**Background**

Packing lines in small factories still stack cases by hand. Our dealers ask for a collaborative arm that lifts cases from a conveyor onto pallets, stands among people without a fence and is installed in a day. We are a specialist robot builder that machines and assembles in its own shop. We expect to sell 200 a year as a premium product, where performance and service count for more than the lowest cost.

**Goals**

- Carry 30 kg, gripper included, at 2030 mm from the shoulder axis to the tool face.
- Set cases down level, at any heading. They are never tipped.
- Turn at 100 deg/s about the base, 80 deg/s in the main lifting joints and 360 deg/s at the tool.
- Repeat within 0.1 mm.
- Use about 307 W in a typical cycle.
- Show its state by a light that the operator sees from the open side.
- Run two shifts a day, with half of each cycle empty.

**Constraints**

- Mass: 100 kg at most, so that a small hoist can place it.
- Pedestal: a top 300 mm across, with four M12 threads on a 220 mm circle and two 8 mm dowels on the same circle.
- Gripper: ISO 9409-1-50-4-M6, and two eight-pin M8 sockets with 24 V at 1 A each.
- Supply: 48 V DC from a separate cabinet, through a fixed 6 m cable that enters low on the base. No cable may show along the arm.
- Surroundings: 0 to 45 °C, IP54.
- Safety: ISO 10218-1, with stop functions to PL d, category 3. The load must stay up when power fails.
- Tooling: the volume pays for patterns and jigs, but not for hard moulds.
- Service: dealers must be able to exchange a faulty joint with hand tools.

---

**What the load asks of the joints**

Stretched out level, the payload alone puts 30 × 9.81 × 2.03 = 597 N m on the shoulder. I estimate 980 N m with the arm's own weight. The elbow sees 30 × 9.81 × 1.015 = 299 N m from the payload and about 381 N m in all. Both totals must be confirmed by weighing the links.

**Design decisions**

1. **Five axes.** Cases stay level, so the arm needs three movements for position, one to keep the tool upright and one for heading. A sixth axis, a roll in the forearm, would add a drive far out on the arm and load a shoulder that is already the hardest joint. I use J1 (base), J2 (shoulder), J3 (elbow), J5 (wrist) and J6 (tool). The number 4 stays free for the roll.

2. **Links side by side.** The lengths are 1015, 894 and 121 mm, which add up to 2030. The upper arm's centre line lies 206 mm to the side of the forearm's. Links in one plane would collide long before the elbow's ±160°. The forearm therefore leaves the elbow sideways and bends back over the turret.

3. **Strain-wave drives.** One arcminute of backlash in a planetary gear would move the tool 0.6 mm at full reach. A strain-wave set avoids that backlash, and its short cup leaves a hollow centre for cables. Sizes 45, 45, 40, 25 and 20 serve J1 to J6. Continuous torque is the lower of the reducer's rating and motor torque × ratio × 0.75:
   - J1 and J2: 523 N m, set by the reducer
   - J3: 382 N m, set by the reducer
   - J5: 1.15 × 100 × 0.75 = 86 N m
   - J6: 0.6 × 80 × 0.75 = 36 N m

4. **A spring for the shoulder.** J2 has 523 N m for a load of 980. A counterweight giving 560 N m at 0.3 m would weigh 190 kg, which the mass limit rules out. Instead, a crank pin fixed to the turret, 50 mm above J2, pulls a 175 mm rod, a crosshead and two die springs in the upper arm.
   - The springs give 109 N/mm and start 46 mm compressed. With the arm level they are at 103 mm: 11.3 kN × 50 mm = 560 N m.
   - The worst pose for the drive is not the stretched one. With the upper arm about 40° from upright and the forearm level, the load is 381 + 599 × sin 40° = 766 N m, while the spring gives only 6.6 kN × 39 mm = 260 N m. The drive carries about 505 N m.
   - The eyes only rock, so they run dry in fibre-wound PTFE bushes. At the end of the range these carry 14.5 kN / (20 × 15 mm) = 48 MPa, of 140 allowed.

5. **Upper arm from stock tube.** A 120 × 4 mm tube of 6061-T6 holds the spring, where a long casting would need a long core. At 980 N m it is stressed to 980 000 / 40 900 mm³ = 24 MPa. The spring's guide sits 20 mm off centre, which leaves 41 mm beside it for the harness.

6. **Cast joint housings.** Turret, shoulder, elbow, wrist, hand, forearm and base are sand castings of A356. Hard moulds are ruled out, and milling these hollow shapes from solid would waste most of the block. Barrel walls are 7 mm at the turret and shoulder, 5 at the elbow and 4 at the wrist and hand. Only the faces that locate, bear or seal are milled.

7. **Base within the pedestal.** The foot is 249 mm across. The M12 bolts lie under the foot's flare, so each has a pocket with a flat milled floor. At 980 N m the two far bolts take about 980 / 0.2 / 2 = 2.5 kN each.

8. **Sensing and stopping.** Every output has a spoked torque sensor with two gauge bridges, and every joint has an encoder on the motor and one on the output. Two processors on each drive board compare them. One 20-bit step is 0.012 mm at full reach. Spring-applied brakes close without power. J1 and J2 have 7 N m each: 7 × 160 = 1120 N m holds J2 even without the compensator, while 8 N m would give 1280, more than the 1147 that the reducer allows for starting and stopping. J3's reducer allows only 841, so its brake has 4 N m, which gives 640. J5 and J6 have 1 N m, since 1.5 would put 120 N m on J6's reducer, which allows 96.

9. **Cables through the joints.** A ground steel tube comes back from each output through the hollow rotor. It carries the output encoder, and its nylon liner leaves a cable way 20 mm wide in the large drives and 9.4 mm in the small. Loose unsheathed cores twist one turn each way, so no slip ring is needed. Ties and grommets keep twist and pull off the crimps. Motor cores are 6 mm² as far as J3 and thinner beyond.

10. **Sealing and light.** Lip seals hold the grease. A 1.5 mm felt ring, squeezed into each 1 mm seam, keeps dust out, and O-rings or sponge cord seal the snap-on caps, the plates and the tool flange. The turret's end slopes about 20° toward the open side and carries the light.

**Making**

- Castings: A356-T6, milled, drilled and painted.
- Gear cases, motor shells, bearing plates and flanges: turned 6061-T6. Retainers and crosshead: 7075-T6.
- Sensors, hubs, shafts, crank and rod: 42CrMo4, bought tempered, so no part distorts in later hardening. The crank pin is hardened 100Cr6.
- Bands, collars and caps: PA12, printed from powder, which needs no mould and allows snaps.
- Each flexspline is reamed together with its hub, because two dowels would not enter holes made apart. The two stay a pair, also as spares.
- Bought: reducers, motors, brakes, encoders, bearings, seals and springs.

**Assembly and service**

1. Build each motor with its brake, then screw it to its reducer. Add encoders and board, and run the drive in on the bench.
2. Fit J1 in the base, then the cable entry. Connect J1's board from below, close the bottom cover and screw on the turret. J1's hub screws go in through the opening for the light.
3. Fit J2 in the shoulder and screw it to the turret.
4. Add the lower flange and the compensator. With the arm upright, the nuts start on the free spring and draw it down.
5. Screw the upper flange to the elbow, then bond and pin the tube between its flanges.
6. Add forearm, wrist, hand and tool end, threading the harness before each face closes.
7. Plug in through the cap openings, draw the ties tight and snap on the caps.

Except at J2, a drive comes out whole once the next link is off. J3, J5 and J6 slide out on keys in open slots. For J1 the base must also leave its pedestal, since the plugs are reached from below. At J2 the arm tube comes off first, at its lower flange. The compensator still holds 5 kN with the arm upright, so its nuts are backed off next. Two of the flange's M6 screws then go into the threaded ears on the shoulder of its pressed cylinder, and push it out of the housing with a hand key. A mallet and a drift on the ears drive it home again.

**Check against the brief**

- Reach: met, at 2030 mm.
- Payload: to be tested, since the margins are thin. The loads are calculated before friction in the compensator, with the load's centre at the tool face. J2 carries 505 of 523 N m and J3 381 of 382. J3 has no reserve at full stretch, and a load centred further out would exceed its rating. Every real load is, and adds 3 N m for each 10 mm. J3's motor gives 4.5 × 160 × 0.75 = 540 N m without a pause and its reducer allows an average of 586, so this costs life, not lift. If the reducer's hours with the real load fall short, J3 needs a larger one, or the buyer must be asked for less payload there.
- Level cases, any heading: met out to 1015 + 894 = 1909 mm, since the tool then points straight down. From there to 2030 mm it is missed, as the tool must tilt: the links must grow, or the buyer be asked to accept 1909.
- Speed: to be tested under load. At the 60 A that the supply gives for 2 s, the 6 m cable loses 2.1 V. Windings for 2700, 2200 and 4800 rpm, which just allow the speeds at a full 48 V, would then leave J1 97 deg/s, J3 79 and J6 344. The motors are therefore wound for 2800, 2400 and 5400 rpm. J1 keeps 2800 × 45.9 / 48 / 160 × 6 = 100 deg/s with nothing to spare, J3 86 and J6 387. Warm copper takes J1 just below 100, so the cable must be thicker, or the other joints' current limited meanwhile. The boards bear the current, which is motor torque × winding speed / (48 V × √1.5). J1 and J2 have the same motor and draw 4.36 N m × 293 rad/s / 58.8 V = 21.7 A of 22 at 523 N m, and 48 of 50 at their peak. J3 draws 14 and 30 A. J5 draws 1.15 × 356 / 58.8 = 7.0 A of the small board's 7, and 16.5 of 17 at its peak, J6 5.8 and 15 A.
- Repeatability and 307 W: to be tested.
- Mass: met, at 83 kg planned of 100 allowed. Adding up the links gives nearer 87.
- Pedestal, gripper pattern, cable entry and hidden cables: met, with a 249 mm foot on the 300 mm top, its bolts and dowels on 220 mm, four M6 on 50 mm, and the cable 41 mm up.
- Installation in a day: to be timed.
- Light: met from the open side. The shoulder hides it from the other.
- Sockets: to be tested. At 45 °C with both fully loaded, their resettable fuses have no reserve. Larger ones must be chosen from their derating curve.
- IP54 and temperature: to be tested.
- ISO 10218-1, PL d and category 3: to be tested. The two-channel structure is there, but firmware and assessment are still to be done.
- Work without a fence: not shown. With J2 alone at 80 deg/s, the stretched tool sinks at 2.8 m/s and needs 0.7 m to stop, and other joints can add to that, so safe speeds and forces near people must be worked out to ISO/TS 15066.
- Load held without power: met, with 1120 N m of brake torque against 980 at J2, 640 against 381 at J3, and 100 at J5, whose drive carries 86 at most without a pause. Each brake stays within what its reducer allows for starting and stopping, at J1 and J2 by only 2%, so stops at speed are to be tested. J3 pays for its weaker brake with longer stops. Slowing the stretched forearm takes about 85 N m for each rad/s², so a full load that sinks at 80 deg/s is slowed by (640 − 381) / 85 = 3 rad/s². It stops in 0.46 s and 18°, or 0.3 m at the tool, where 8 N m would take 0.13 s. J2 pays too, and its stops are the longest. Slowing the whole stretched arm takes about 240 N m for each rad/s², and the spring leaves 980 − 560 = 420 N m of the load. A full load that sinks at 80 deg/s is thus slowed by (1120 − 420) / 240 = 2.9 rad/s². It stops in 0.48 s and 19°, or 0.7 m at the tool, where 8 N m would take 0.39 s.
- Two-shift life: to be tested. The springs are 17% compressed with the arm level, their limit for long life, and 21% at the end of the range. J1's sensor spokes also carry the arm's tilting moment, at an estimated 325 MPa. Before release, the springs' life below level, the reducers' hours and the spokes' fatigue, brake stops included, must be worked out. Thicker spokes or a smaller J2 range may follow.
- No hard moulds: met.
- Exchange with hand tools: met. J2's cylinder is pressed in, which holds it still under the rod's side force, and with a plain shoulder it would need a puller. The two screws in its ears push it 22 − 10 = 12 mm, and the fit is 10.5 mm deep. I estimate 16 kN at most, which is 8 kN and about 10 N m for each screw.

design.py (build123d, millimetres) builds the pieces and their assembly, and ends with product, the parts list, where each made piece names the folder of its shop programs. Its other words: bodies: what moves as one, the first standing still; joins: how the copies of a body hold; joints: a tree, each at 0 in the pose drawn; loops: pins that close a linkage; couples: gears, screws, belts and cables; springs: their two ends; cables: drawn only; order: each copy with the way it comes from, and how far; show: about six seconds of the product at work; stands: false if it is held, hung or bolted down; mounted: what a wall, door or bench holds; carries: the load of its use; yearly: how many are made in a year; spec: the ratings, loads, sizes and flows of such a product; drives: what moves each axis; tools: tool points with their payload; unit: two parts of one bought reducer or screw. Part 1 of 4:

FILE: design.py
"""Five-axis palletizing arm: 30 kg payload, 2030 mm reach."""
import math
from collections import defaultdict
from functools import cache
from typing import NamedTuple

from build123d import *


# ---------------------------------------------------------------- axes and pose
BASE_H = 273  # floor to the J1 seam
SHOULDER_H = 396  # floor to J2
UPPER_ARM, FOREARM, TOOL_REACH = 1015, 894, 121  # J2 to J3, J3 to J5, J5 to the flange
Y_J2, Y_ARM, Y_J3, Y_FOREARM, Y_J5, Y_J6 = 126, 232, 134, 26, 88, 160  # seams and link centres, sideways from J1
J6_SEAM = 62  # J5 to the seam of the tool end
A_J2, A_J3, A_J5, A_J6 = 30, 110, -50, 120
SEAM = 1  # gap between two links, closed by a slide ring
EDGE, FINE_EDGE = 0.5, 0.2  # chamfer on turned edges, and where a narrow face has to bear
FIT, WIDE_FIT = 0.02, 0.06  # a spigot is so much smaller in radius than its bore; the second, between links and drives
PRESS = 0.025  # and a pressed one so much larger
DOWEL_GRIP = 0.02  # the holes for a flexspline's dowels are so much under size in its hub, so that none can walk out into the cup
BEARING_FIT, JOURNAL_FIT = 0.01, 0.005  # in radius: the play of a ring in H7 or on g6, and the grip of one on k5
NIP, END_FLOAT = 0.02, 0.1  # the crossed rollers' rings are clamped so much; a rotor floats so much
CLAMP_GAP = 0.2  # under a retainer's flange, so that its screws clamp the outer ring whatever its width
SHIM = 0.5  # behind the inner ring; it is picked, in steps of 0.01, to give the nip
BOND, TUBE_BOND = 0.025, 0.2  # glue line between machined faces, and on a drawn tube
CORD, CORD_GROOVE = 1.5, (2.1, 1.2)  # O-rings of the fixed faces: width and depth of their groove, which squeezes them by a fifth
SINK = 0.25  # radial screw heads lie so far under their sleeve
NOTCH_D, BARB = 4, 0.75  # notches that the split covers snap into, and their barbs
MARK_D, MARK_DEPTH, MARK_LENGTH = 3, 0.6, 3  # nicks on both sides of a seam, which face each other at zero

# ---------------------------------------------------------------- screws: ISO 261 pitch, ISO 273 clearance, ISO 4762 head
# Cap screws are class 12.9, sunk ones 10.9. All go in with thread locker, which also seals the threads that run through.
PITCH = {2.5: 0.45, 3: 0.5, 4: 0.7, 5: 0.8, 6: 1, 8: 1.25, 10: 1.5, 12: 1.75, 16: 2}
TAP_DRILL = {2.5: 2.05, 3: 2.5, 4: 3.3, 5: 4.2, 6: 5, 8: 6.8, 10: 8.5, 12: 10.2, 16: 14}
CLEARANCE = {2.5: 2.9, 3: 3.4, 4: 4.5, 5: 5.5, 6: 6.6, 8: 9, 10: 11, 12: 13.5}
HEAD = {2.5: 4.5, 3: 5.5, 4: 7, 5: 8.5, 6: 10, 8: 13, 10: 16}
KEY = {2.5: 2, 3: 2.5, 4: 3, 5: 4, 6: 5, 8: 6, 10: 8}
SUNK_HEAD = 2.24  # ISO 10642 head, in diameters
DRILL_POINT = 140  # of carbide drills


class Bolts(NamedTuple):
    """A ring of screws or dowels: diameter, length, count, circle diameter and the angle of the first."""
    d: float
    length: float
    count: int
    circle: float = 0
    start: float = 0

    @property
    def angles(self):
        return [self.start + 360 * k / self.count for k in range(self.count)]


class Drilling(NamedTuple):
    """Like holes, each along -z of its place. thread: tapped depth; counterbore: diameter and depth."""
    places: list
    d: float
    depth: float
    through: bool = False
    thread: float = 0
    counterbore: tuple = None
    countersink: float = 0
    reamed: bool = False
    point: float = DRILL_POINT
    pitch: float = 0


# ---------------------------------------------------------------- drive modules
class Module(NamedTuple):
    """One size of joint drive. z runs from the joint's seam into the housing: sensor, bearing, reducer, motor, brake, encoders, board."""
    size: int  # of the strain-wave set
    rim_d: float  # torque sensor: the rim that the next link slides over
    rim_w: float
    sleeve_d: float  # the next link's sleeve, outside
    windows: tuple  # between the sensor's spokes: inner and outer diameter, spoke width, count
    recess: tuple  # for the hub screws: diameter, depth
    neck_d: float  # seal land
    seal: tuple  # output seal: outer diameter, width
    retainer: tuple  # diameter, thickness, spigot
    bearing: tuple  # crossed rollers: bore, outer diameter, width
    pilot: float  # the sensor reaches so far into the bearing
    shoulder: float  # of the output hub
    case: tuple  # front diameter, where it ends, rear diameter
    spline: tuple  # outer diameter, width, pitch diameter
    cup: tuple  # length, boss diameter, boss thickness, bore
    plate: float  # bearing plate's flange
    shell: tuple  # motor shell: diameter, flange
    motor: tuple  # stator diameter, stack, stator bore, rotor bore, end winding, slots
    journal: float
    ball_bearing: tuple  # name, outer diameter
    tube: tuple  # output tube: diameter, wall, and the rotor's bore round it
    tube_seal: tuple  # between the two, in front: outer diameter, width
    tube_bearing: tuple  # and behind: name, outer diameter, width
    nut: tuple  # of the wave generator: diameter, across its flats
    brake: tuple  # diameter, length
    rings: tuple  # outer diameters of the motor's and the output's encoder ring
    board: tuple  # diameter, centre hole
    link_bolts: Bolts
    hub_bolts: Bolts
    retainer_bolts: Bolts
    case_bolts: Bolts  # with a circle: through a flange; without: radial
    cup_bolts: Bolts
    spline_bolts: Bolts
    brake_bolts: Bolts
    board_bolts: Bolts
    link_pin: Bolts  # dowels: sensor to link, sensor to hub, case to housing, flexspline to hub
    hub_pin: Bolts
    case_pins: Bolts  # without a circle: parallel keys
    cup_pins: Bolts  # hardened; without help from the screws they bear the drive's peak and its brake's torque

    z_retainer = property(lambda m: m.rim_w + SEAM)
    z_case = property(lambda m: m.z_retainer + m.retainer[1])
    z_bearing = property(lambda m: m.z_case + m.retainer[2])
    z_shoulder = property(lambda m: m.z_bearing + m.bearing[2])
    z_cup = property(lambda m: m.z_shoulder + m.shoulder)
    z_plate = property(lambda m: m.z_cup + m.cup[0])
    z_spline = property(lambda m: m.z_plate - m.spline[1])
    z_shell = property(lambda m: m.z_plate + m.plate)
    z_stack = property(lambda m: m.z_plate + STACK_GAP)
    z_wall = property(lambda m: m.z_stack + m.motor[1] + m.motor[4] + WINDING_GAP)
    z_brake = property(lambda m: m.z_wall + REAR_WALL)
    z_rings = property(lambda m: m.z_brake + m.brake[1])
    z_hub = property(lambda m: m.z_rings + RING_H / 2 - m.tube_bearing[2] - HUB_GRIP)
    z_board = property(lambda m: m.z_rings + READER_H)
    spoke_fillet = property(lambda m: SPOKE_FILLET if m is M45 else 0)
    large = property(lambda m: m.size > 30)
    grade = property(lambda m: "Large" if m.large else "Small")


STACK_GAP, WINDING_GAP, REAR_WALL = 15, 1.5, 8  # bearing plate to stack, end winding to wall, rear wall
BALL_W, SHAFT_SEAL_W = 7, 4
WINDING_RIM, AIR_GAP, MAGNET_OVER = 2.5, 0.6, 2
SPLINE_PILOT, CUP_PILOT, CUP_WALL = 3, 3, 1
RING_H, RING_LIP, READER_H, READER_ARC, BOARD_T = 7, 1, 13, 104, 1.6
TUBE_SEAT, TUBE_EDGE = 8, 0.3  # the output tube stands on a step in its hub, so far before the flexspline; its lead-in
SKIRT, GAP_PAD = (91, 102), 0.8  # of the large motor shells: bore and diameter; a pad 1 thick is squeezed between it and the board's rim
LEAD_HOLE = (9, 6)  # in the skirt: diameter, and height behind the brake
RIM_PLUGS = {"Large": {"motor encoder": 333, "output encoder": 153, "brake": 212, "thermistor": 52},  # their angles on a drive board
             "Small": {"motor encoder": 340, "output encoder": 160, "brake": 200, "thermistor": 20}}
PHASE_PITCH, MOTOR_PIN_D = {"Large": 6, "Small": 4}, 2.7  # in the motors' plugs; the pins of the large board's MR60
TERMINALS = {"earth": 4, "plus": 5, "minus": 4}  # its screw terminals of 50 and 85 A, by their threads; plus has a lug that fits no other
TERMINAL_PINS, TERMINAL_PIN_D = {4: (2, 5.87), 5: (3, 4.435)}, 1.85  # by thread: so many each way, pitch
HEAVY_WAY, THIN_WAY = 8, 188  # the angles at which heavy and thin cores run to its centre
LUG_WIRE, FLAT_WIRE = 4.5, 3.2  # height of a core over a board's underside: from a terminal, and from a flat plug
BRAKE_STEP, WAVE_STEP, END_STEP = 0.5, 1, 1.5  # under the rotor's journals: the brake's seat, the wave generator's, and both ends with the driving flats
NUT_PITCH, NUT_THREAD, NUT_LAND, NUT_RELIEF = 1, 6.5, 4, (2, 0.75)  # the wave generator's nut: its thread, what its flats leave round, and width and depth of the shaft's relief
HUB_GRIP, HUB_WALL, RING_SEAT = 5, 2, (0.5, 1)  # the encoder hub: its length on the rotor, its wall round the bearing, and depth and z of the step for the motor's ring
KEY_H, KEY_SEAT, KEY_CORNER = 7, 4.3, 3  # the gear case's keys: height, depth of their seats, and the cutter that clears the corners
CASE_FLANGE_D = 198
POTTING = (3, 0.3)  # silicone shuts the sensor's windows: its depth in them, and its skin over the spokes
SPOKE_FILLET = 2  # between the largest sensor's spokes and its seal land, for at J1 they carry the whole arm's tilting moment

M45 = Module(45, 168, 18, 184, (112, 136, 3, 8), (98, 10), 110, (130, 7), (172, 5, 2), (100, 150, 20), 3, 6, (168, 52, 160), (155, 19, 114.3), (50, 72, 8, 32),
             6, (123, 7), (115, 30, 87, 72, 6.5, 24), 35, ("6807", 47), (25, 2, 28), (35, 4), ("6805", 37, 7), (44, 41), (90, 15), (58, 42), (100, 24),
             Bolts(6, 16, 16, 0, 11.25), Bolts(8, 35, 12, 78, 15), Bolts(5, 16, 16, 159), Bolts(6, 20, 16, 184, 11.25),
             Bolts(10, 20, 8, 56, 22.5), Bolts(8, 45, 12, 140, 15), Bolts(4, 16, 4, 78), Bolts(3, 20, 4, 70, 45),
             Bolts(5, 8, 1, 152, 11.25), Bolts(6, 16, 1, 78, 90), Bolts(6, 16, 1, 184, 270), Bolts(8, 16, 2, 58))
M40 = Module(40, 134, 14, 145, (92, 110, 2.5, 8), (78, 7), 90, (104, 6), (140, 4, 2), (80, 120, 16), 3, 5, (141, 42, 138), (135, 17, 101.6), (46, 64, 7, 32),
             5, (108, 6), (100, 30, 76, 62, 6.5, 24), 35, ("6807", 47), (25, 2, 28), (35, 4), ("6805", 37, 7), (44, 41), (90, 15), (58, 42), (100, 24),
             Bolts(5, 12, 12, 0, 15), Bolts(6, 30, 12, 66, 15), Bolts(4, 12, 8, 130), Bolts(4, 8, 16, 0, 11.25),
             Bolts(8, 20, 8, 48, 22.5), Bolts(6, 40, 12, 120, 15), Bolts(4, 16, 4, 78), Bolts(3, 20, 4, 70, 45),
             Bolts(5, 8, 1, 123), Bolts(6, 16, 1, 66, 90), Bolts(8, 10, 4, 0, 22.5), Bolts(6, 12, 2, 52))
M25 = Module(25, 82, 12, 90, (55, 67, 1.5, 8), (46, 6), 54, (62, 4), (89, 3, 1), (45, 70, 10), 2, 4, (90, 36, 88), (85, 10, 63.5), (32, 40, 5, 20),
             4, (66, 4), (60, 25, 43, 33, 4.5, 18), 20, ("6804", 32), (12, 1, 13), (19, 3), ("6801", 21, 5), (25, 22), (54, 12), (34, 23), (58, 14),
             Bolts(4, 8, 8), Bolts(5, 20, 8, 36), Bolts(3, 10, 6, 80), Bolts(3, 8, 12, 0, 15),
             Bolts(6, 12, 8, 30, 22.5), Bolts(4, 25, 8, 75, 22.5), Bolts(2.5, 14, 4, 46), Bolts(2.5, 20, 4, 46, 45),
             Bolts(3, 8, 1, 75, 22.5), Bolts(3, 8, 1, 40, 22.5), Bolts(8, 10, 2, 0, 30), Bolts(5, 10, 2, 30, 112.5))
M20 = Module(20, 76, 12, 84, (49, 60, 1.5, 8), (41, 5), 48, (56, 4), (80.5, 3, 1), (40, 65, 10), 2, 4, (83, 36, 74), (70, 7.5, 50.8), (29, 32, 4.5, 16),
             3.5, (55.5, 3.5), (50, 20, 36, 26, 4.5, 18), 20, ("6804", 32), (12, 1, 13), (19, 3), ("6801", 21, 5), (25, 22), (54, 12), (34, 23), (58, 14),
             Bolts(4, 8, 8), Bolts(4, 20, 8, 32), Bolts(3, 10, 6, 73), Bolts(3, 8, 12, 0, 15),
             Bolts(5, 12, 8, 24, 22.5), Bolts(3, 20, 8, 62, 22.5), Bolts(2.5, 14, 4, 46), Bolts(2.5, 20, 4, 46, 45),
             Bolts(3, 8, 1, 69, 22.5), Bolts(3, 8, 1, 34, 22.5), Bolts(8, 10, 2, 0, 30), Bolts(5, 10, 2, 24, 112.5))
TURRET_BOLTS = Bolts(6, 20, 16, 152)  # J1's sensor rim to the turret's floor

# ---------------------------------------------------------------- gravity compensator: crank, rod, crosshead and spring
CRANK_R, ROD_LENGTH = 50, 175
SPRING_OFFSET = 20  # from the arm tube's centre toward the turret; the harness runs on the other side
Z_ROD = Y_ARM - Y_J2 - SPRING_OFFSET  # the rod's plane in the J2 module
CRANK_SHIFT = 55  # J2's reducer and motor stand so much further back than J1's
PIN_D, EYE_D, EYE_W, EYE_SHANK, EYE_LENGTH, EYE_FILLET = 20, 38, 16, 18, 34, 6
# The eyes only rock, and are never unloaded, so they run dry in PTFE-fibre bushes on hardened pins: 39 MPa with the arm level and 48 at
# the end of the range, of the 140 that such a bush bears in motion and the 210 at rest. Their friction takes about 8 N m.
EYE_BUSH = (24, 15)  # diameter, length
EYE_PLAY, PIN_SEAT, PIN_HEAD, PIN_PRESS = 0.5, 26, (25, 2), 0.03
PIN_GROOVE, PIN_FILLET, PIN_SCREW = (17, 7, 60), 0.5, (6, 10)  # a set screw keeps the crank pin in: the groove's diameter, width and z; its corners; thread and length
KEY_HOLE = (8, 60)  # for that screw, in the crank case: diameter and angle
CRANK_NECK_D, CRANK_WEB_D, CRANK_LOBE_D, CRANK_DISC = 44, 76, 38, (2, 8)  # the disc: from and to, behind the crossed rollers
CRANK_ROOM_D, CRANK_WINDOW = 142, 48
CRANK_BEARING = (70, 90, 10)  # sealed ball bearing 61814 behind the rod: the crank runs in two bearings, and the reducer keeps its grease
CARRIER = (128, 126, 1.5, 9)  # its carrier: diameter, the bore and height of the ledge that it sits on, thickness
ROD_D, ROD_M, ROD_PITCH, ROD_ENGAGED = 16, 12, 1.25, 15  # both ends are tightened on their shoulders to 25 kN; the rod pulls 5 to 14.5 kN
ROD_RELIEF, ROD_FLATS, ROD_SHIM = (10, 1.5), (13, 110, 126), (12, 18, 0.5)  # diameter and radius; across, from and to; DIN 988
CROSSHEAD = (55, 20, 30, 34, 42)  # diameter, below the pin, above it, boss diameter, boss top
CROSSHEAD_BUSH = (60, 60)  # two dry-running PTFE bushes ISO 3547, whose steel backs keep their press fit: diameter, length
CROSSHEAD_PLAY = 0.1  # in radius, before the bushes and the cylinder are pressed in and the crosshead is anodised
WRIST_PIN_LENGTH = 50
CYLINDER = (70, 64, 124, 261)  # diameter, pilot, lower and upper end along the arm
JACKS, JACK_EAR = Bolts(6, 22, 2, 82), (18, 10)  # two of the lower flange's screws push the cylinder out; width and thickness of the ears that they go into
SEAT_T, SEAT_PLUG, PISTON_T, PISTON_BOSS, SPRING_PILOT = 12, 5, 12, (30, 8), (37.5, 8)
# 109 N/mm: 5 kN with the arm upright. With it level, 11.3 kN and so 560 N m; they are then 17% shorter, which is their limit for long life.
# At the end of J2's range, 14.1 kN and 21%, of the 25% that they allow.
SPRING_D, SPRING_BORE, SPRING_FREE, SPRING_RATE, SPRING_UPRIGHT = 63, 38, 614, 109, 568
TIE_ROD, NUT = (16, 680), (24, 14.8)
GUIDE, GUIDE_LINER = (70, 2, 236, 856), 1  # tube round the spring: diameter, wall, ends along the arm; the nylon that the coils slide on
CRANK_X, CRANK_Y = CRANK_R * math.sin(math.radians(A_J2)), CRANK_R * math.cos(math.radians(A_J2))
WRIST_PIN_Y = CRANK_Y + math.sqrt(ROD_LENGTH ** 2 - CRANK_X ** 2)
SPRING_FITTED = SPRING_UPRIGHT - (CRANK_R + ROD_LENGTH - WRIST_PIN_Y)

# ---------------------------------------------------------------- sculpted housings
# Half of the shield shape that every barrel ends in, from its wide side to its narrow side.
SHIELD = [(0, -1), (0.3, -0.985), (0.58, -0.93), (0.83, -0.83), (0.97, -0.62), (1, -0.35), (0.97, -0.03), (0.9, 0.3), (0.8, 0.6), (0.68, 0.84), (0.48, 0.96), (0.24, 0.99), (0, 1)]
RIDGE_POINT, RIDGE_RISE = 3, 0.04  # a crease runs up each corner of the wide side: its point in that list, and its height in half widths
RIDGE = (0, 0, 0, 0, 0.2, 0.5, 0.8, 1, 1, 1, 0.7, 0)  # how sharp it is, at even steps from the seam to the end face


class Pod(NamedTuple):
    """A joint housing: a barrel along z from its seam, with a saddle toward +y for the neighbouring link."""
    module: Module  # the drive inside
    wall: float
    rows: list  # sections: y and z of the wide side, y and z of the narrow side, half width, share of the shield shape
    saddle: tuple  # z of its axis, height, top radius, thickness of its top, radius of the room under it
    rim: list  # half of the saddle's scalloped rim: z, angle from +y, radius
    dome: list  # the cap's sections above the end face, as rows
    opening: tuple  # in the end face, over the drive board's plugs: diameter, thickness of the lip
    cap_room: tuple  # height inside the cap, at its edge and in its middle
    band: list = None  # the split cover between seam and barrel, outside: radius, z
    neck: tuple = None  # under the band: outer diameter of the housing's sleeve, and of the room for the band


TURRET = Pod(None, 7,
             [(-105, 13, 105, 13, 105, 0), (-106.5, 60, 106.5, 60, 106.5, 0), (-104, 115, 105, 128, 106, 0.05), (-98, 160, 98, 190, 97, 0.45), (-90, 196, 79, 243, 82, 0.95), (-81, 213, 56, 262, 72, 1)],
             (SHOULDER_H - BASE_H, Y_J2, 102, 12, 94),
             [(15, 0, 110), (23, 22, 111), (44, 50, 111), (68, 65, 111), (115, 68, 111), (162, 63, 108), (190, 52, 104), (217, 32, 98), (231, 0, 96)],
             [(-64, 5.5, 67, 5.5, 64, 1), (-53, 9, 59, 9, 55, 1), (-32, 13, 36, 13, 34, 1), (-6, 15, 8, 15, 7, 1)], (124, 6), (3.5, 5))
SHOULDER = Pod(M45, 7,
               [(-105, 36, 105, 36, 105, 0), (-107, 80, 107, 80, 107, 0), (-105, 140, 106, 140, 106, 0.05), (-100, 200, 100, 200, 99, 0.4), (-93, 248, 92, 248, 90, 0.8)],
               (Y_ARM - Y_J2, 138, 87, 22, 80),
               [(15, 0, 112), (19, 28, 112), (33, 54, 112), (60, 63, 113), (112, 65, 113), (164, 61, 112), (182, 43, 111), (198, 22, 109), (204, 0, 108)],
               [(-86, 9, 85, 9, 83, 0.8), (-52, 14, 52, 14, 51, 0.8), (-10, 16, 10, 16, 10, 0.8)], (150, 6), (8.5, 14.5),
               [(102, SEAM), (103, 20), (105, 36)], (CASE_FLANGE_D, 210.6))
ELBOW = Pod(M40, 5,
            [(-77, 30, 77, 30, 77, 0), (-79, 65, 79, 65, 79, 0), (-78, 110, 78, 110, 78, 0.05), (-73, 150, 76, 150, 73, 0.25), (-66, 178, 68, 178, 64, 0.6), (-58, 197, 46, 197, 55, 0.9)],
            (Y_ARM - Y_J3, 107, 76, 18, 69),
            [(19, 0, 83), (22, 30, 83), (32, 56, 83), (56, 68, 84), (104, 71, 84), (142, 66, 80), (158, 54, 78), (171, 30, 75), (176, 0, 73)],
            [(-46, 8, 43, 8, 48, 0.9), (-27, 11.5, 26, 11.5, 28, 0.9), (-6, 13, 6, 13, 6, 0.9)], (88, 5), (4.5, 10.5),
            [(75.2, SEAM), (76.6, 15), (77, 30)], (147.5, 154.8))
WRIST = Pod(M25, 4,
            [(-52, 28, 52, 28, 52, 0), (-54, 58, 54, 58, 54, 0), (-52, 100, 52, 100, 51, 0.15), (-46, 134, 46, 134, 44, 0.6), (-39, 155, 37, 155, 38, 1)],
            (Y_J5 - Y_FOREARM, 68, 52, 8, 45),
            [(11, 0, 57), (14, 28, 57), (24, 54, 57), (42, 66, 58), (72, 69, 58), (102, 66, 57), (112, 52, 56), (116, 28, 56), (118, 0, 56)],
            [(-34, 6, 34, 6, 34, 1), (-20, 9, 20, 9, 20, 1), (-5, 10, 5, 10, 5, 1)], (60, 5), (4.5, 7.5),
            [(48, SEAM), (50.1, 13), (52, 28)], (96.4, 104.8))
HAND = Pod(M20, 4,
           [(-51, 30, 51, 30, 51, 0), (-54, 60, 54, 60, 54, 0), (-52, 100, 52, 100, 50.5, 0.15), (-46, 140, 45, 140, 43, 0.7), (-39, 170, 37, 170, 36, 1)],
           (J6_SEAM, Y_J6 - Y_J5, 48, 8, 42),
           [(13, 0, 56), (15, 28, 56), (22, 56, 56), (36, 73, 57), (65, 76, 58), (94, 73, 57), (110, 54, 56), (115, 26, 56), (116, 0, 56)],
           [(-34, 6, 34, 6, 32, 1), (-20, 9, 20, 9, 19, 1), (-5, 10, 5, 10, 5, 1)], (57, 5), (3.5, 7.5),
           [(45, SEAM), (46, 13), (47.8, 22), (51, 30)], (89, 102.6))
SADDLE_FOOT = (0.13, 0.2)  # the rim's bevel runs so far out and down, in radii
LAND, NECK_GRIP = 4, 3  # behind the step that a drive stops on; what its radial screws leave in the neck
TURRET_FLOOR, TURRET_SKIRT = 20, 103
SLIDE_RING_D, SLIDE_RING_T = {45: 203, 40: 150, 25: 96, 20: 89.5}, 1.5  # felt, which the seam squeezes by a third
GAUGE_ROOM = 2  # recess in front of each sensor's spokes
PASSAGE = {45: 120, 40: 96, 25: 40}  # cable way through the face that a sensor bears on
ARM_CABLE_HOLE = (28, 36)  # diameter, and distance from the arm tube's centre
ELBOW_PASSAGE, WRIST_PASSAGE = 96, 42
WRIST_HARNESS = 10  # it passes the wrist's saddle so far from the centre
MAIN, THIN = 4, 2  # harness: a core of 6 mm2, and a pair or bundle of thinner ones
# How they lie side by side: diameter, across, and above. The thin ones lie in the gaps of a row.
HEAVY_LAY = {"earth": (MAIN, MAIN, 0), "plus": (MAIN, 0, 0), "minus": (MAIN, -MAIN, 0), "control": (THIN, THIN, 2.25), "safety": (THIN, -THIN, 2.25)}
THIN_LAY = {"earth": (THIN, 3, 0), "plus": (THIN, 1, 0), "minus": (THIN, -1, 0), "control": (THIN, -3, 0), "safety": (THIN, 0, 1.75)}
PAIR_LAY = {"control": (THIN, -1, 0), "safety": (THIN, 1, 0)}
TIE = (2.5, 1, 3, (3.6, 4.7, 4))  # cable ties: width and thickness of the strap, its holes in a board, the head
LUG = (9.5, 1.2, 6, 8, 9)  # earth lugs: width and thickness of the palm, diameter and length of the barrel, and how far it is from the screw
BASE_STUDS, TURRET_STUDS, STUD_BOSS = Bolts(5, 10, 2, 160), Bolts(5, 8, 2, 43), (12, 44, 48, 60)  # earth screws; the base's bosses: diameter, face, web, top
BASE_STUD_ANGLES, TURRET_STUD_ANGLES = (230, 310), (30, 270)  # where earth comes in, and where it goes on
LEAD, LAMP_LEAD = 1.5, 1.8  # of encoders and sensors, and of the light
CAP_BARBS, BARB_ANGLE, TONGUE_T, CAP_PLAY, CAP_BARB = 4, 20, 1.2, 0.2, 0.5
UNDERCUT = (1, 3)  # behind each opening's lip, so that the barbs bear on a machined edge: depth and height
CAP_CORD, CAP_REBATE, TOP_CAP_RIM = 2, 1.3, 1.2  # sponge cord under each cap, the height that it is squeezed to, and the top cap's sunk rim
LIGHT_TONGUE_T = 0.8  # the light ring's resin is brittle, so its tongues are thinner than the nylon caps'
LIGHT_LAND = 0.8  # the light ring's rim stands upright so far, and has no feather edge
LIGHT_BOLTS, LIGHT_BOSS, LIGHT_BOARD, LIGHT_PLUG = Bolts(2.9, 16, 3, 64, 90), (7, 6), (112, 24), (22, 0)

# ---------------------------------------------------------------- forearm: rows as above, y along the arm, z from the J3 seam
FOREARM_Z = Y_J3 - Y_FOREARM
FOREARM_END, FOREARM_SECTIONS = 786, 44
FOREARM_ROWS = [(75, 0, -75, 0, 75, 0), (77, 14, -77, 42, 77, 0.1), (82, 26, -80, 88, 74, 0.5), (88, 33, -72, 134, 69, 0.8), (96, 37, -26, 163, 67, 0.8), (110, 40, 50, 168, 66, 0.55),
                (154, 41, 154, 168, 65, 0.3), (394, 49, 394, 162, 56.8, 0), (574, 57, 574, 156, 49.5, 0), (FOREARM_END, FOREARM_Z - 39.5, FOREARM_END, FOREARM_Z + 39.5, 39.5, 0)]
FACET = ((-79, 106), (-18, 163), 14)  # the flat on the outside of the bend: two points, edge radius
FOREARM_RIDGE = (8, (3, 6, 14, 24))  # a crease runs along each side: its point in the shield, and the sections where it rises, is sharp, and fades
FOREARM_WALL, FOREARM_FLANGE = 5.5, 10
INSERT = (78, 4, 68, 44)  # forearm end: flange diameter and thickness, spigot, bore
INSERT_BOLTS, INSERT_PINS, WRIST_PIN = Bolts(5, 45, 8, 56), Bolts(5, 12, 2, 56, 22.5), Bolts(3, 8, 1, 56, 112.5)
END_FLANGE = 18  # inside the forearm, for those screws
WRIST_SLEEVE, WRIST_BOLTS = (80, 22), Bolts(5, 16, 8, 0, 22.5)
WRIST_COLLAR = [(41.3, 782), (46, 803), (51, 820), (52, FOREARM - WRIST.saddle[1])]
WRIST_COLLAR_FLAT = 48.5

# ---------------------------------------------------------------- upper arm: z along it from J2
TUBE_D, TUBE_WALL = 120, 4
LOWER_FLANGE = (160, 10, 130, 34, 120, 112)  # diameter, thickness, socket diameter and height, spigot, bore
UPPER_FLANGE = (144, 6, 42, 108, 96)  # diameter, thickness, length in the tube, spigot, bore
UPPER_RELIEF = 2.5  # radius of the groove that rounds this flange's root and leaves the tube's end a flat to stop on
SPIGOT, LIP_H, LIP_DEPTH = 3, 2.5, 1.5  # flange spigots, and the groove for a collar's lip
LOWER_BOLTS, UPPER_BOLTS = Bolts(6, 22, 16, 142, 11.25), Bolts(5, 16, 12, 133, 15)
LOWER_PIN, UPPER_PIN = Bolts(6, 16, 1, LOWER_BOLTS.circle), Bolts(5, 12, 1, UPPER_BOLTS.circle)  # they set J3 parallel to J2
TUBE_PINS = (4, 8, 4)  # diameter, length, count at each end
LOWER_FACE, UPPER_FACE = SHOULDER.saddle[1], UPPER_ARM - ELBOW.saddle[1]
TUBE_FROM, TUBE_TO = LOWER_FACE + 4, UPPER_FACE - UPPER_FLANGE[1]
LOWER_PIN_Z, UPPER_PIN_Z = 162, 885
LOWER_COLLAR = [(87, LOWER_FACE), (87, 143), (63, 184)]
UPPER_COLLAR = [(63.2, 868), (76, 903), (76, UPPER_FACE)]
COVER_WALL, COVER_PLAY, LIP_PLAY = 1.8, 0.1, 0.3
BAND_RIB = 6  # stiffens the shoulder's band

# ---------------------------------------------------------------- base
FOOT_D, FOOT_H, COLUMN_D = 249, 22, 204
FLARE = [(106.5, 82), (102.6, 103), (COLUMN_D / 2, 120)]  # the end of the foot's cone, and its blend into the column
BASE_ROOM = [(88, 100), (94, 130)]  # inside: radius and height
POCKET = (65, 12.5, 92, 12, 2)  # its walls from the centre, floor, ceiling, corner radius, draft
POCKET_FILLET, FOOT_EDGE = 2.5, 1.5  # round the floor, which leaves a flat of 20.5 for an M12 head or its washer of 20; chamfer under the foot
ANCHORS = Bolts(12, 0, 4, 220, 45)
DOWELS = Bolts(8, 12, 2, 220)
CABLE_PLATE = (50, 4, 41, 111)  # diameter, thickness, height of its centre, its face from J1
CABLE_PLATE_BOLTS, CABLE_HOLE_D = Bolts(4, 12, 4, 38, 45), 26
PLATE_RECESS_D, PLATE_RIM = CABLE_PLATE[0] + 1, 0.4  # the recess that it lies in, and the chamfer on its rim
GLAND = (20, 1.5, 6.5)  # M20 x 1.5 and its length; it is screwed in from behind, and its end stands out of the plate
GLAND_BODY = (22, 3.5, 12, 22)  # across the hexagons; where the body's ends, and where the cap nut begins and ends
SUPPLY_D, SUPPLY_LENGTH = 12, 32
BOTTOM_COVER, BOTTOM_BOLTS = (204, 3), Bolts(3, 10, 6, 194, 30)
BOTTOM_SEAL, PLATE_SEAL, TOOL_SEAL = 180, 28, 64  # bores of the O-rings under bottom cover, cable plate and tool flange
J1_Z = BASE_H + SEAM / 2

# ---------------------------------------------------------------- tool end: z as in the J6 module, so the flange is at -59
TOOL_D, TOOL_RING = 89.5, (91.5, 9, 83, 14, 20)  # ring: diameter, height, spigot diameter, its end, cable hole
TOOL_FACE = TOOL_REACH - J6_SEAM
TOOL_BOSS, TOOL_RECESS, TOOL_PIN = (63, 7), (31.5, 6), (6, 8)  # ISO 9409-1-50-4-M6
TOOL_THREADS = Bolts(6, 8, 4, 50)
TOOL_ROOM = (60, 43)
TOOL_BOLTS, TOOL_PAIR = Bolts(4, 40, 4, 76), 11.5  # four pairs, each screw so many degrees off the pair's middle
FLANGE_PIN = Bolts(3, 8, 1, 75, 225)
TOOL_FLAT, SOCKET_Z, SOCKET_ANGLES = (40, 26), 36, (45, 135)  # flats: distance from the axis, where they begin
SOCKET = (8, 1, 10, 2.5, 9, 8)  # M8 x 1, hexagon and its height, height in all, length behind
TOOL_BOARD, TOOL_BOARD_BOLTS, TOOL_SPACER = (56, 12), Bolts(2.5, 14, 3, 46, 90), (5, 4)
TOOL_PLUGS = 18.5  # from its centre, of the harness and of the sockets' leads


# ================================================================ drawing helpers
def polar(radius, angle):
    return radius * math.cos(math.radians(angle)), radius * math.sin(math.radians(angle))


def frame(origin, y, z):
    return Location(Plane(origin, Vector(y).cross(Vector(z)), z))


def axial(bolts, z, heads=1, angles=None):
    """Places on a bolt circle at z; heads is the side along z that the screws come from."""
    return [Location((*polar(bolts.circle / 2, a), z), (0 if heads > 0 else 180, 0, 0)) for a in angles or bolts.angles]


def radial(d, z, angles):
    return [Location(Plane((*polar(d / 2, a), z), (0, 0, 1), (*polar(1, a), 0))) for a in angles]


def clear(places, bolts, depth, **more):
    return Drilling(places, CLEARANCE[bolts.d], depth, True, **more)


def sunk(places, bolts, depth, sink=0):
    return clear(places, bolts, depth, countersink=SUNK_HEAD * bolts.d + 2 * sink)


def tapped(places, d, engaged):
    """Blind threads for screws that reach so far in."""
    thread = math.ceil(2 * (engaged + 1.5 * PITCH[d])) / 2
    return Drilling(places, d, thread + math.ceil(3 * PITCH[d] + 0.1) / 2, thread=thread)


def tapped_through(places, d, depth, pitch=0):
    return Drilling(places, d, depth, True, depth, pitch=pitch)


def reamed(places, pins, depth=0, **more):
    """Blind holes for dowels that go so far in, or half way."""
    return Drilling(places, pins.d, (depth or pins.length / 2) + EDGE, reamed=True, **more)


def reamed_through(places, pins, depth):
    return Drilling(places, pins.d, depth, True, reamed=True)


def moved(place, drillings):
    return [h._replace(places=[place * p for p in h.places]) for h in drillings]


def broken(points, edge=EDGE):
    """A turned outline (radius, z) with its square outside corners chamfered; a third number is that corner's own chamfer."""
    n = len(points)
    way = math.copysign(1, sum(points[k - 1][0] * points[k][1] - points[k][0] * points[k - 1][1] for k in range(n)))
    outline = []
    for k, p in enumerate(points):
        here = Vector(*p[:2])
        a, b = Vector(*points[k - 1][:2]) - here, Vector(*points[(k + 1) % n][:2]) - here
        size = p[2] if len(p) > 2 else min(edge, a.length / 3, b.length / 3)
        if p[0] > 0 and size > 0.1 and way * b.cross(a).Z > 0 and abs(a.dot(b)) < 1e-6:
            outline += [tuple(here + v.normalized() * size)[:2] for v in (a, b)]
        else:
            outline.append(tuple(p[:2]))
    return outline


def ring(inner_d, outer_d, z0, z1):
    return [(inner_d / 2, z0), (outer_d / 2, z0), (outer_d / 2, z1), (inner_d / 2, z1)]


def revolved(outline, angle=360):
    with BuildPart() as solid:
        with BuildSketch(Plane.XZ):
            Polygon(*[p[:2] for p in outline], align=None)
        revolve(axis=Axis.Z, revolution_arc=angle)
    return solid.part


def tap_drill(hole):
    return round(hole.d - hole.pitch + 0.01, 1) if hole.pitch else TAP_DRILL[hole.d]


def drills(drillings):
    """What the drills, taps and counterbores take away. Threads are plain, at their major diameter."""
    solids = []
    for h in drillings:
        r, over = h.d / 2, 0.3 if h.through else 0
        core = tap_drill(h) / 2 if h.thread and not h.through else r
        if h.counterbore:
            mouth = [(h.counterbore[0] / 2, over), (h.counterbore[0] / 2, -h.counterbore[1]), (r, -h.counterbore[1])]
        elif h.countersink:
            mouth = [(h.countersink / 2 + over, over), (r, r - h.countersink / 2)]
        else:
            mouth = [(r, over)]
        tip = 0 if h.through else core / math.tan(math.radians(h.point / 2))
        end = [(r, -h.thread), (core, -h.thread)] if core < r else []
        tool = revolved([(0, mouth[0][1]), *mouth, *end, (core, -h.depth - over), (0, -h.depth - over - tip)])
        solids += [place * tool for place in h.places]
    return solids


def turned(outline, holes=()):
    with BuildPart() as piece:
        add(revolved(outline))
        if holes:
            add(drills(holes), mode=Mode.SUBTRACT)
    return piece.part


def notch_places(d, angle=90):
    """For the barbs of a split cover, on the plane where its halves meet."""
    return [Pos(*polar(side * d / 2, angle), 0) for side in (1, -1)]


def notches(d, z0, z1, angle=90):
    return [place * revolved(ring(0, NOTCH_D, z0, z1)) for place in notch_places(d, angle)]


def mark_places(radius, *angles):
    return [Pos(*polar(radius + MARK_D / 2 - MARK_DEPTH, a), 0) for a in angles]


def marks(places, z, way):
    """They run from a face at z along way."""
    return [place * revolved(ring(0, MARK_D, *sorted((z - way, z + way * MARK_LENGTH)))) for place in places]


def cord_groove(bore):
    """Inner and outer diameter of the groove for an O-ring."""
    return bore + CORD - CORD_GROOVE[0], bore + CORD + CORD_GROOVE[0]


def grooved(shape, bore, z):
    """With an O-ring's groove in the face at z that looks along -z."""
    with BuildPart() as piece:
        add(shape)
        add(revolved(ring(*cord_groove(bore), z, z + CORD_GROOVE[1])), mode=Mode.SUBTRACT)
    return piece.part


def half_section(row):
    y0, z0, y1, z1, half, shield = row
    steps = len(SHIELD) - 1
    side = [((1 - shield) * math.sin(math.pi * k / steps) + shield * x, (shield - 1) * math.cos(math.pi * k / steps) + shield * y) for k, (x, y) in enumerate(SHIELD)]
    return [Vector(half * x, y0 + (y1 - y0) * (y + 1) / 2, z0 + (z1 - z0) * (y + 1) / 2) for x, y in side]


def closed_curve(half):
    points = half + [Vector(-p.X, p.Y, p.Z) for p in half[-2:0:-1]]
    return Wire([Edge.make_spline(points, periodic=True, parameters=list(range(len(points) + 1)))])


def creased_curve(row, sharp, at=RIDGE_POINT):
    """A section as two splines, the wide side and the rest, which meet in the creases."""
    half = half_section(row)
    before, corner, after = half[at - 1:at + 2]
    corner += (corner - (before + after) / 2).normalized() * sharp * RIDGE_RISE * row[4]
    edges = []
    for side, chord, way in (([corner, *half[at - 1::-1]], before - corner, -1), ([corner, *half[at + 1:]], after - corner, 1)):
        leaves = (after - before) * way * (1 - sharp) / 2 + chord * sharp
        points = side + [Vector(-p.X, p.Y, p.Z) for p in side[-2::-1]]
        ends = [leaves, Vector(leaves.X, -leaves.Y, -leaves.Z)]
        edges.append(Edge.make_spline(points[::way], tangents=[v * way for v in ends[::way]], parameters=list(range(len(points))), scale=False))
    return Wire(edges)


def even(rows, count):
    """Rows at even steps on smooth curves through the given ones."""
    steps = [max(math.dist(a[:2], b[:2]), math.dist(a[2:4], b[2:4])) for a, b in zip(rows, rows[1:])]
    rates = [[(v - u) / h for u, v in zip(a, b)] for a, b, h in zip(rows, rows[1:], steps)]
    slopes = [rates[0], *([2 * p * q / (p + q) if p * q > 0 else 0 for p, q in zip(a, b)] for a, b in zip(rates, rates[1:])), rates[-1]]
    out = []
    for i in range(count):
        s, k = i * sum(steps) / (count - 1), 0
        while k < len(steps) - 1 and s > steps[k]:
            s, k = s - steps[k], k + 1
        t, h = s / steps[k], steps[k]
        out.append([(1 + 2 * t) * (1 - t) ** 2 * a + t * (1 - t) ** 2 * h * p + t * t * (3 - 2 * t) * b + t * t * (t - 1) * h * q
                    for a, b, p, q in zip(rows[k], rows[k + 1], slopes[k], slopes[k + 1])])
    return out


def inside(rows, wall):
    """The rows of the room in a wall of that thickness."""
    out = []
    for k, (y0, z0, y1, z1, half, shield) in enumerate(rows):
        before, after = rows[max(k - 1, 0)], rows[min(k + 1, len(rows) - 1)]
        across = Vector(y1 - y0, z1 - z0).normalized()
        runs = [Vector(after[i] - before[i], after[i + 1] - before[i + 1]) for i in (0, 2)]
        a, b = (across * (wall / max(abs(run.normalized().cross(across).Z), 0.6)) for run in runs)
        lean = math.hypot(1, 2 * (after[4] - before[4]) / (runs[0].length + runs[1].length))
        out.append((y0 + a.X, z0 + a.Y, y1 - b.X, z1 - b.Y, half - wall * lean, shield))
    return out


def lofted(rows, ruled=False):
    return Solid.make_loft([closed_curve(half_section(row)) for row in rows], ruled)


def beyond(place, size=600):
    """All that lies on the +z side of a place."""
    return place * Solid.make_box(size, size, size, Plane((-size / 2, -size / 2, 0)))


# ================================================================ the face that bears on a torque sensor, in that module's z
def link_sleeve(m):
    return broken([(m.rim_d / 2, -1, 0), (m.sleeve_d / 2, -1, 0), (m.sleeve_d / 2, m.rim_w), (m.rim_d / 2, m.rim_w)])


def link_screws(m):
    return radial(m.sleeve_d - 2 * SINK, (m.rim_w + SEAM / 2) / 2, m.link_bolts.angles)


def link_holes(m):
    return [sunk(radial(m.sleeve_d, (m.rim_w + SEAM / 2) / 2, m.link_bolts.angles), m.link_bolts, (m.sleeve_d - m.rim_d) / 2, SINK), link_pin_hole(m)]


def link_pin_hole(m):
    return reamed(axial(m.link_pin, 0), m.link_pin)


def gauge_room(m):
    return ring(0, m.windows[1] + 2, -GAUGE_ROOM, 1)


# ================================================================ housings
def end_face(pod):
    y0, z0, y1, z1 = pod.rows[-1][:4]
    return frame((0, (y0 + y1) / 2, (z0 + z1) / 2), (0, y1 - y0, z1 - z0), (0, z0 - z1, y1 - y0))


def saddle_face(pod):
    return frame((0, pod.saddle[1], pod.saddle[0]), (0, 0, 1), (0, 1, 0))


def saddle_marks(pod):
    """The hand's is J5's zero; the others face those of the arm tube's collars."""
    return [saddle_face(pod) * place for place in mark_places(pod.saddle[2], *((270,) if pod is HAND else (90, 270)))]


def land_end(pod):
    m = pod.module
    return TURRET_FLOOR if m is None else m.case[1] + (0 if m.case_bolts.circle else LAND)


def saddle(pod):
    z, height, radius = pod.saddle[:3]
    steps, middle = len(pod.rim) - 1, (pod.rim[0][0] + pod.rim[-1][0]) / 2
    turns = [math.pi * k / steps for k in range(steps + 1)]
    top = [Vector(radius * math.sin(t), height, z - radius * math.cos(t)) for t in turns]
    rim, foot = [], []
    for (at, angle, r), t in zip(pod.rim, turns):
        out, down = (r * share for share in SADDLE_FOOT)
        rim.append(Vector(*polar(r, 90 - angle), at))
        foot.append(Vector(*polar(r - down, 90 - angle - math.degrees(out / r) * math.sin(t)), at - out * math.cos(t)))
    root = [Vector(radius / 3 * math.sin(t), -radius / 4, middle - radius / 3 * math.cos(t)) for t in turns]
    return Solid.make_loft([closed_curve(points) for points in (top, rim, foot, root)], ruled=True)

@cache
def pod_skin(pod_name):
    pod = PODS[pod_name]
    with BuildPart() as skin:
        add(Solid.make_loft([creased_curve(row, sharp) for row, sharp in zip(even(pod.rows, len(RIDGE)), RIDGE)]))
        add(saddle(pod))
    return skin.part


@cache
def pod_room(pod_name):
    """The cored room in barrel and saddle."""
    pod = PODS[pod_name]
    _, height, _, top, radius = pod.saddle
    with BuildPart() as room:
        add(lofted(inside(even(pod.rows, len(RIDGE)), pod.wall)))
        add(saddle_face(pod) * revolved(ring(0, 2 * radius, -height + radius / 4, -top)))
        add([beyond(Pos(0, 0, land_end(pod)) * Rot(180, 0, 0)), beyond(end_face(pod) * Pos(0, 0, -pod.opening[1]))], mode=Mode.SUBTRACT)
    return room.part


def case_angles(bolts):
    """Radial screws hold the smaller drives; there are none under the saddle."""
    return [a for a in bolts.angles if abs(a - 90) > 60]


def case_row(m):
    return m.z_case + 1.2 * m.case_bolts.d + 0.4


def case_screws(pod):
    m = pod.module
    if m.case_bolts.circle:
        return axial(m.case_bolts, m.z_case + m.case_bolts.d + EDGE, -1)
    return radial(pod.neck[0] - 2 * SINK, case_row(m), case_angles(m.case_bolts))


def case_pin_places(pod):
    return axial(pod.module.case_pins, pod.rows[0][1], -1)


def key_places(m):
    """Keys in the case's front end take the smaller drives' torque. They slide into open slots of the neck, so a drive comes out once its
    screws are out. Each place lies on the floor of a seat, with x along the joint's axis."""
    return radial(m.case[0] - 2 * KEY_SEAT, m.z_case, m.case_pins.angles)


def key_seats(m):
    width, length = m.case_pins.d - FIT, m.case_pins.length
    with BuildPart() as seat:
        with BuildSketch(Plane.YZ):
            Rectangle(width, KEY_H, align=(Align.CENTER, Align.MIN))
            with GridLocations(width - KEY_CORNER, 0, 2, 1):
                Circle(KEY_CORNER / 2)
        extrude(amount=length)
    return [place * seat.part for place in key_places(m)]


def key_slots(m):
    width, front = m.case_pins.d + FIT, m.retainer[1] + 1
    slot = Solid.make_box(front + m.case_pins.length + EDGE, width, KEY_H + 2, Plane((-front, -width / 2, 0)))
    return [place * slot for place in key_places(m)]


def mouth_holes(pod):
    m, z, wall = pod.module, pod.rows[0][1], (pod.neck[0] - pod.module.case[0]) / 2
    if m.case_bolts.circle:
        return [tapped_through(axial(m.case_bolts, z, -1), m.case_bolts.d, m.case[1] - z), reamed(case_pin_places(pod), m.case_pins)]
    return [sunk(radial(pod.neck[0], case_row(m), case_angles(m.case_bolts)), m.case_bolts, wall, SINK)]


def mouth_bore(m):
    if m.case_bolts.circle:
        return ring(0, m.case[0], 0, m.case[1] + 1)
    return [(0, 0), (m.case[0] / 2, 0), (m.case[0] / 2, m.case[1]), (m.case[2] / 2 + 0.2, m.case[1]), (m.case[2] / 2 + 0.2, m.case[1] + LAND + 1), (0, m.case[1] + LAND + 1)]


def lead_in(d, z, way=1):
    """The chamfer at the mouth of a bore whose face at z looks along way."""
    return [(0, z + way), (d / 2 + EDGE, z + way), (d / 2 + EDGE, z), (d / 2 - EDGE, z - 2 * way * EDGE), (0, z - 2 * way * EDGE)]


def catch_depth(pod):
    return pod.opening[1] + 1 - UNDERCUT[1]


def cap_opening(pod):
    r, depth, catch = pod.opening[0] / 2, pod.opening[1] + 1, catch_depth(pod)
    return end_face(pod) * revolved([(0, 1), (r, 1), (r, -catch), (r + UNDERCUT[0], -catch), (r + UNDERCUT[0], -depth), (0, -depth)])


def pod_housing(pod_name):
    """Barrel and saddle with the seat for the drive and the opening for the cap."""
    pod = PODS[pod_name]
    m, z = pod.module, pod.rows[0][1]
    with BuildPart() as housing:
        add(pod_skin(pod_name))
        add(revolved(ring(0, pod.neck[1], -20, z)), mode=Mode.SUBTRACT)  # room for the band
        add(beyond(Pos(0, 0, m.rim_w - 1) * Rot(180, 0, 0)), mode=Mode.SUBTRACT)  # and for a key on the link's screws
        if not m.case_bolts.circle:
            add(revolved(broken([(0, m.z_retainer), (pod.neck[0] / 2, m.z_retainer), (pod.neck[0] / 2, z + 1, 0), (0, z + 1)])))
            add(notches(pod.neck[0], 0, z, 0) + key_slots(m), mode=Mode.SUBTRACT)
        add(pod_room(pod_name), mode=Mode.SUBTRACT)
        add(revolved(mouth_bore(m)), mode=Mode.SUBTRACT)
        add(revolved(lead_in(m.case[0], z if m.case_bolts.circle else m.z_retainer, -1)), mode=Mode.SUBTRACT)
        add(cap_opening(pod), mode=Mode.SUBTRACT)
        add(drills(mouth_holes(pod)), mode=Mode.SUBTRACT)
    return housing.part


def turret_holes():
    return [tapped(axial(TURRET_BOLTS, J1_Z - BASE_H, -1), TURRET_BOLTS.d, TURRET_BOLTS.length - turret_grip()), *moved(Pos(0, 0, -BASE_H) * J1_MOUTH, [link_pin_hole(M45)]),
            *moved(saddle_face(TURRET), link_holes(M45))]


def turret_grip():
    return M45.rim_w - TURRET_BOLTS.d - 3


def turret_skin():
    floor = J1_Z - BASE_H
    with BuildPart() as skin:
        add(pod_skin("turret"))
        add(Solid.make_loft([creased_curve(row, 0) for row in ((-TURRET_SKIRT, floor, TURRET_SKIRT, floor, TURRET_SKIRT, 0), TURRET.rows[0])], ruled=True))
        add(beyond(Pos(0, 0, floor) * Rot(180, 0, 0)), mode=Mode.SUBTRACT)
    return skin.part


def make_turret():
    pod, floor = TURRET, J1_Z - BASE_H
    with BuildPart() as turret:
        add(turret_skin())
        add(revolved(broken([(M45.rim_d / 2, floor - SPIGOT), (M45.sleeve_d / 2, floor - SPIGOT), (M45.sleeve_d / 2, floor + 1, 0), (M45.rim_d / 2, floor + 1, 0)])))  # pilot round J1's sensor
        add(saddle_face(pod) * revolved(link_sleeve(M45)))
        add(pod_room("turret"), mode=Mode.SUBTRACT)
        add(revolved(ring(0, M45.windows[1] + 2, -1, TURRET_FLOOR + 1)), mode=Mode.SUBTRACT)
        add(saddle_face(pod) * revolved(ring(0, PASSAGE[45], -pod.saddle[3] - 1, 1)), mode=Mode.SUBTRACT)
        add(saddle_face(pod) * revolved(gauge_room(M45)), mode=Mode.SUBTRACT)
        add(cap_opening(pod), mode=Mode.SUBTRACT)
        add(drills(turret_holes()), mode=Mode.SUBTRACT)
    return turret.part


def shoulder_holes():
    threads = tapped(axial(LOWER_BOLTS, 0), LOWER_BOLTS.d, LOWER_BOLTS.length - LOWER_FLANGE[1])
    return moved(saddle_face(SHOULDER), [threads, reamed(axial(LOWER_PIN, 0), LOWER_PIN)])


def make_shoulder_housing():
    top, depth = saddle_face(SHOULDER), SHOULDER.saddle[3] + 1
    with BuildPart() as housing:
        add(pod_housing("shoulder"))
        add(top * revolved(ring(0, LOWER_FLANGE[4], -SPIGOT - EDGE, 1)), mode=Mode.SUBTRACT)
        add(top * revolved(lead_in(LOWER_FLANGE[4], 0)), mode=Mode.SUBTRACT)
        add(top * Pos(0, -SPRING_OFFSET, 0) * revolved(ring(0, CYLINDER[1], -depth, 1)), mode=Mode.SUBTRACT)  # seat of the compensator
        add(top * Pos(0, ARM_CABLE_HOLE[1], 0) * revolved(ring(0, ARM_CABLE_HOLE[0], -depth, 1)), mode=Mode.SUBTRACT)
        add(drills(shoulder_holes()) + marks(saddle_marks(SHOULDER), 0, -1), mode=Mode.SUBTRACT)
    return housing.part


def elbow_holes():
    return moved(saddle_face(ELBOW), [tapped(axial(UPPER_BOLTS, 0), UPPER_BOLTS.d, UPPER_BOLTS.length - UPPER_FLANGE[1]), reamed(axial(UPPER_PIN, 0, angles=[180]), UPPER_PIN)])


def make_elbow_housing():
    top = saddle_face(ELBOW)
    with BuildPart() as housing:
        add(pod_housing("elbow"))
        add(top * revolved(ring(0, UPPER_FLANGE[3], -SPIGOT - EDGE, 1)), mode=Mode.SUBTRACT)
        add(top * revolved(lead_in(UPPER_FLANGE[3], 0)), mode=Mode.SUBTRACT)
        add(top * revolved(ring(0, ELBOW_PASSAGE, -ELBOW.saddle[3] - 1, 1)), mode=Mode.SUBTRACT)
        add(drills(elbow_holes()) + marks(saddle_marks(ELBOW), 0, -1), mode=Mode.SUBTRACT)
    return housing.part


def wrist_screws(sink=SINK):
    return radial(WRIST_SLEEVE[0] - 2 * sink, WRIST_SLEEVE[1] / 2 + 2, WRIST_BOLTS.angles)


def wrist_holes():
    return moved(saddle_face(WRIST), [sunk(wrist_screws(0), WRIST_BOLTS, (WRIST_SLEEVE[0] - INSERT[2]) / 2, SINK), reamed(axial(WRIST_PIN, 0), WRIST_PIN)])


def make_wrist_housing():
    top, (d, height) = saddle_face(WRIST), WRIST_SLEEVE
    with BuildPart() as housing:
        add(pod_housing("wrist"))
        add(top * revolved(broken([(INSERT[2] / 2, -1, 0), (d / 2, -1, 0), (d / 2, height), (INSERT[2] / 2, height)])))
        add([top * notch for notch in notches(d, 0, height + 1)], mode=Mode.SUBTRACT)
        add(top * revolved(ring(0, WRIST_PASSAGE, -WRIST.saddle[3] - 1, 1)), mode=Mode.SUBTRACT)
        add(drills(wrist_holes()), mode=Mode.SUBTRACT)
    return housing.part


def hand_holes():
    return moved(saddle_face(HAND), link_holes(M25))


def make_hand_housing():
    top = saddle_face(HAND)
    with BuildPart() as housing:
        add(pod_housing("hand"))
        add(top * revolved(link_sleeve(M25)))
        add(top * revolved(gauge_room(M25)), mode=Mode.SUBTRACT)
        add(top * revolved(ring(0, PASSAGE[25], -HAND.saddle[3] - 1, 1)), mode=Mode.SUBTRACT)
        add(drills(hand_holes()) + marks(saddle_marks(HAND), 0, -1), mode=Mode.SUBTRACT)
    return housing.part


PODS = {"turret": TURRET, "shoulder": SHOULDER, "elbow": ELBOW, "wrist": WRIST, "hand": HAND}

# ================================================================ forearm
FOREARM_MOUTH = Rot(0, 180, 0)
FOREARM_AXIS = frame((0, 0, FOREARM_Z), (0, 0, 1), (0, 1, 0))
INSERT_LENGTH = FOREARM - WRIST.saddle[1] - FOREARM_END
INSERT_SUNK = INSERT_BOLTS.d + EDGE
INSERT_AT = frame((0, FOREARM_END + INSERT_LENGTH, FOREARM_Z), (0, 0, 1), (0, -1, 0))


def facet():
    (y0, z0), (y1, z1), _ = FACET
    return frame((0, y0, z0), (0, y1 - y0, z1 - z0), (0, z0 - z1, y1 - y0))


def forearm_loft(rows):
    at, (start, full, fading, end) = FOREARM_RIDGE
    return Solid.make_loft([creased_curve(row, max(0, min((k - start) / (full - start), 1, (end - k) / (end - fading))), at) for k, row in enumerate(rows)])


@cache
def forearm_skin():
    with BuildPart() as skin:
        add(forearm_loft(even(FOREARM_ROWS, FOREARM_SECTIONS)))
        add(beyond(facet()), mode=Mode.SUBTRACT)
        fillet(skin.faces().filter_by(Plane(facet()))[0].edges(), FACET[2])
    return skin.part


def forearm_room(stock=0):
    with BuildPart() as room:
        add(forearm_loft(inside(even(FOREARM_ROWS, FOREARM_SECTIONS), FOREARM_WALL)))
        add(beyond(facet() * Pos(0, 0, -FOREARM_WALL)), mode=Mode.SUBTRACT)
        add(revolved(ring(0, 2 * FOREARM_ROWS[0][4] + 10, -1, FOREARM_FLANGE)), mode=Mode.SUBTRACT)
        add(beyond(FOREARM_AXIS * Pos(0, 0, FOREARM_END - END_FLANGE)), mode=Mode.SUBTRACT)
        add(revolved(ring(0, PASSAGE[40] - 2 * stock, -1, FOREARM_FLANGE + 1)))
        add(FOREARM_AXIS * revolved(ring(0, INSERT[3], FOREARM_END - END_FLANGE - 1, FOREARM_END + 1)))
    return room.part


def forearm_holes():
    threads = tapped(axial(INSERT_BOLTS, INSERT_LENGTH, -1), INSERT_BOLTS.d, INSERT_BOLTS.length + INSERT_SUNK - INSERT_LENGTH)
    return moved(FOREARM_MOUTH, link_holes(M40)) + moved(INSERT_AT, [threads, reamed(axial(INSERT_PINS, INSERT_LENGTH, -1), INSERT_PINS)])


def make_forearm():
    with BuildPart() as forearm:
        add(forearm_skin())
        add(FOREARM_MOUTH * revolved(link_sleeve(M40)))
        add(forearm_room(), mode=Mode.SUBTRACT)
        add(FOREARM_MOUTH * revolved(gauge_room(M40)), mode=Mode.SUBTRACT)
        add(drills(forearm_holes()), mode=Mode.SUBTRACT)
    return forearm.part


def forearm_end():
    """z from the wrist housing's saddle toward the elbow. It is screwed to the forearm's machined end, and dowels set J5 parallel to J3."""
    (flange_d, flange, spigot, bore), z = INSERT, INSERT_LENGTH
    outline = [(bore / 2, 0), (spigot / 2 - FIT, 0), (spigot / 2 - FIT, z - flange), (flange_d / 2, z - flange), (flange_d / 2, z), (bore / 2, z)]
    return broken(outline), [clear(axial(INSERT_BOLTS, 0, -1), INSERT_BOLTS, z, counterbore=(9, INSERT_SUNK)), reamed(axial(WRIST_PIN, 0, -1), WRIST_PIN), reamed(axial(INSERT_PINS, z), INSERT_PINS),
                             tapped_through(wrist_screws((WRIST_SLEEVE[0] - spigot) / 2), WRIST_BOLTS.d, (spigot - bore) / 2)]


def make_forearm_end():
    return turned(*forearm_end())


# ================================================================ base
J1_MOUTH = Location((0, 0, J1_Z), (180, 0, 0))
PLATE_FACE = frame((0, -CABLE_PLATE[3], CABLE_PLATE[2]), (0, 0, 1), (0, -1, 0))
BASE_SEAT = J1_Z - SHOULDER.rows[0][1]


def pocket(stock=0):
    """One of four; it opens toward +y, where the pattern draws. Its floor is milled flat for the anchor bolt; as cast it has stock and draft."""
    wall, floor, ceiling, corner, draft = POCKET
    far = FOOT_D / 2
    lean = (far - wall) * math.tan(math.radians(draft))
    inner, outer = floor + stock, floor + stock - lean * bool(stock)
    with BuildPart() as room:
        with BuildSketch(Plane.XZ.offset(-wall)):
            Polygon((wall, inner), (far, inner), (far, ceiling), (wall, ceiling), align=None)
        with BuildSketch(Plane.XZ.offset(-far)):
            Polygon((wall - lean, outer), (far, outer), (far, ceiling + lean), (wall - lean, ceiling + lean), align=None)
        loft(ruled=True)
        fillet([e for e in room.edges() if e.center().Z > inner + 1 and max(e.center().X, e.center().Y) < far - 1], corner)
        if not stock:
            fillet([e for e in room.edges() if e.center().Z < floor + 1 and max(e.center().X, e.center().Y) < far - 1], POCKET_FILLET)
    return room.part


def pockets(stock=0):
    one = pocket(stock)
    two = [one, one.mirror(Plane.YZ)]
    return two + [p.mirror(Plane.XZ) for p in two]


def stud_bosses(stock=0):
    """For the earth screws, which a driver reaches from below."""
    (d, face, web, top), r = STUD_BOSS, BASE_STUDS.circle / 2
    with BuildPart() as boss:
        add(Pos(r, 0, 0) * revolved(ring(0, d, face - stock, top)))
        with Locations((r, 0, web)):
            Box(BASE_ROOM[0][0] - r + 2, d, top - web, align=(Align.MIN, Align.CENTER, Align.MIN))
    return [Rot(0, 0, a) * boss.part for a in BASE_STUD_ANGLES]


def base_studs():
    """x is the way of the lug; the two look at each other."""
    return [Location(Plane((*polar(BASE_STUDS.circle / 2, a), STUD_BOSS[1]), (way, 0, 0), (0, 0, -1))) for a, way in zip(BASE_STUD_ANGLES, (1, -1))]
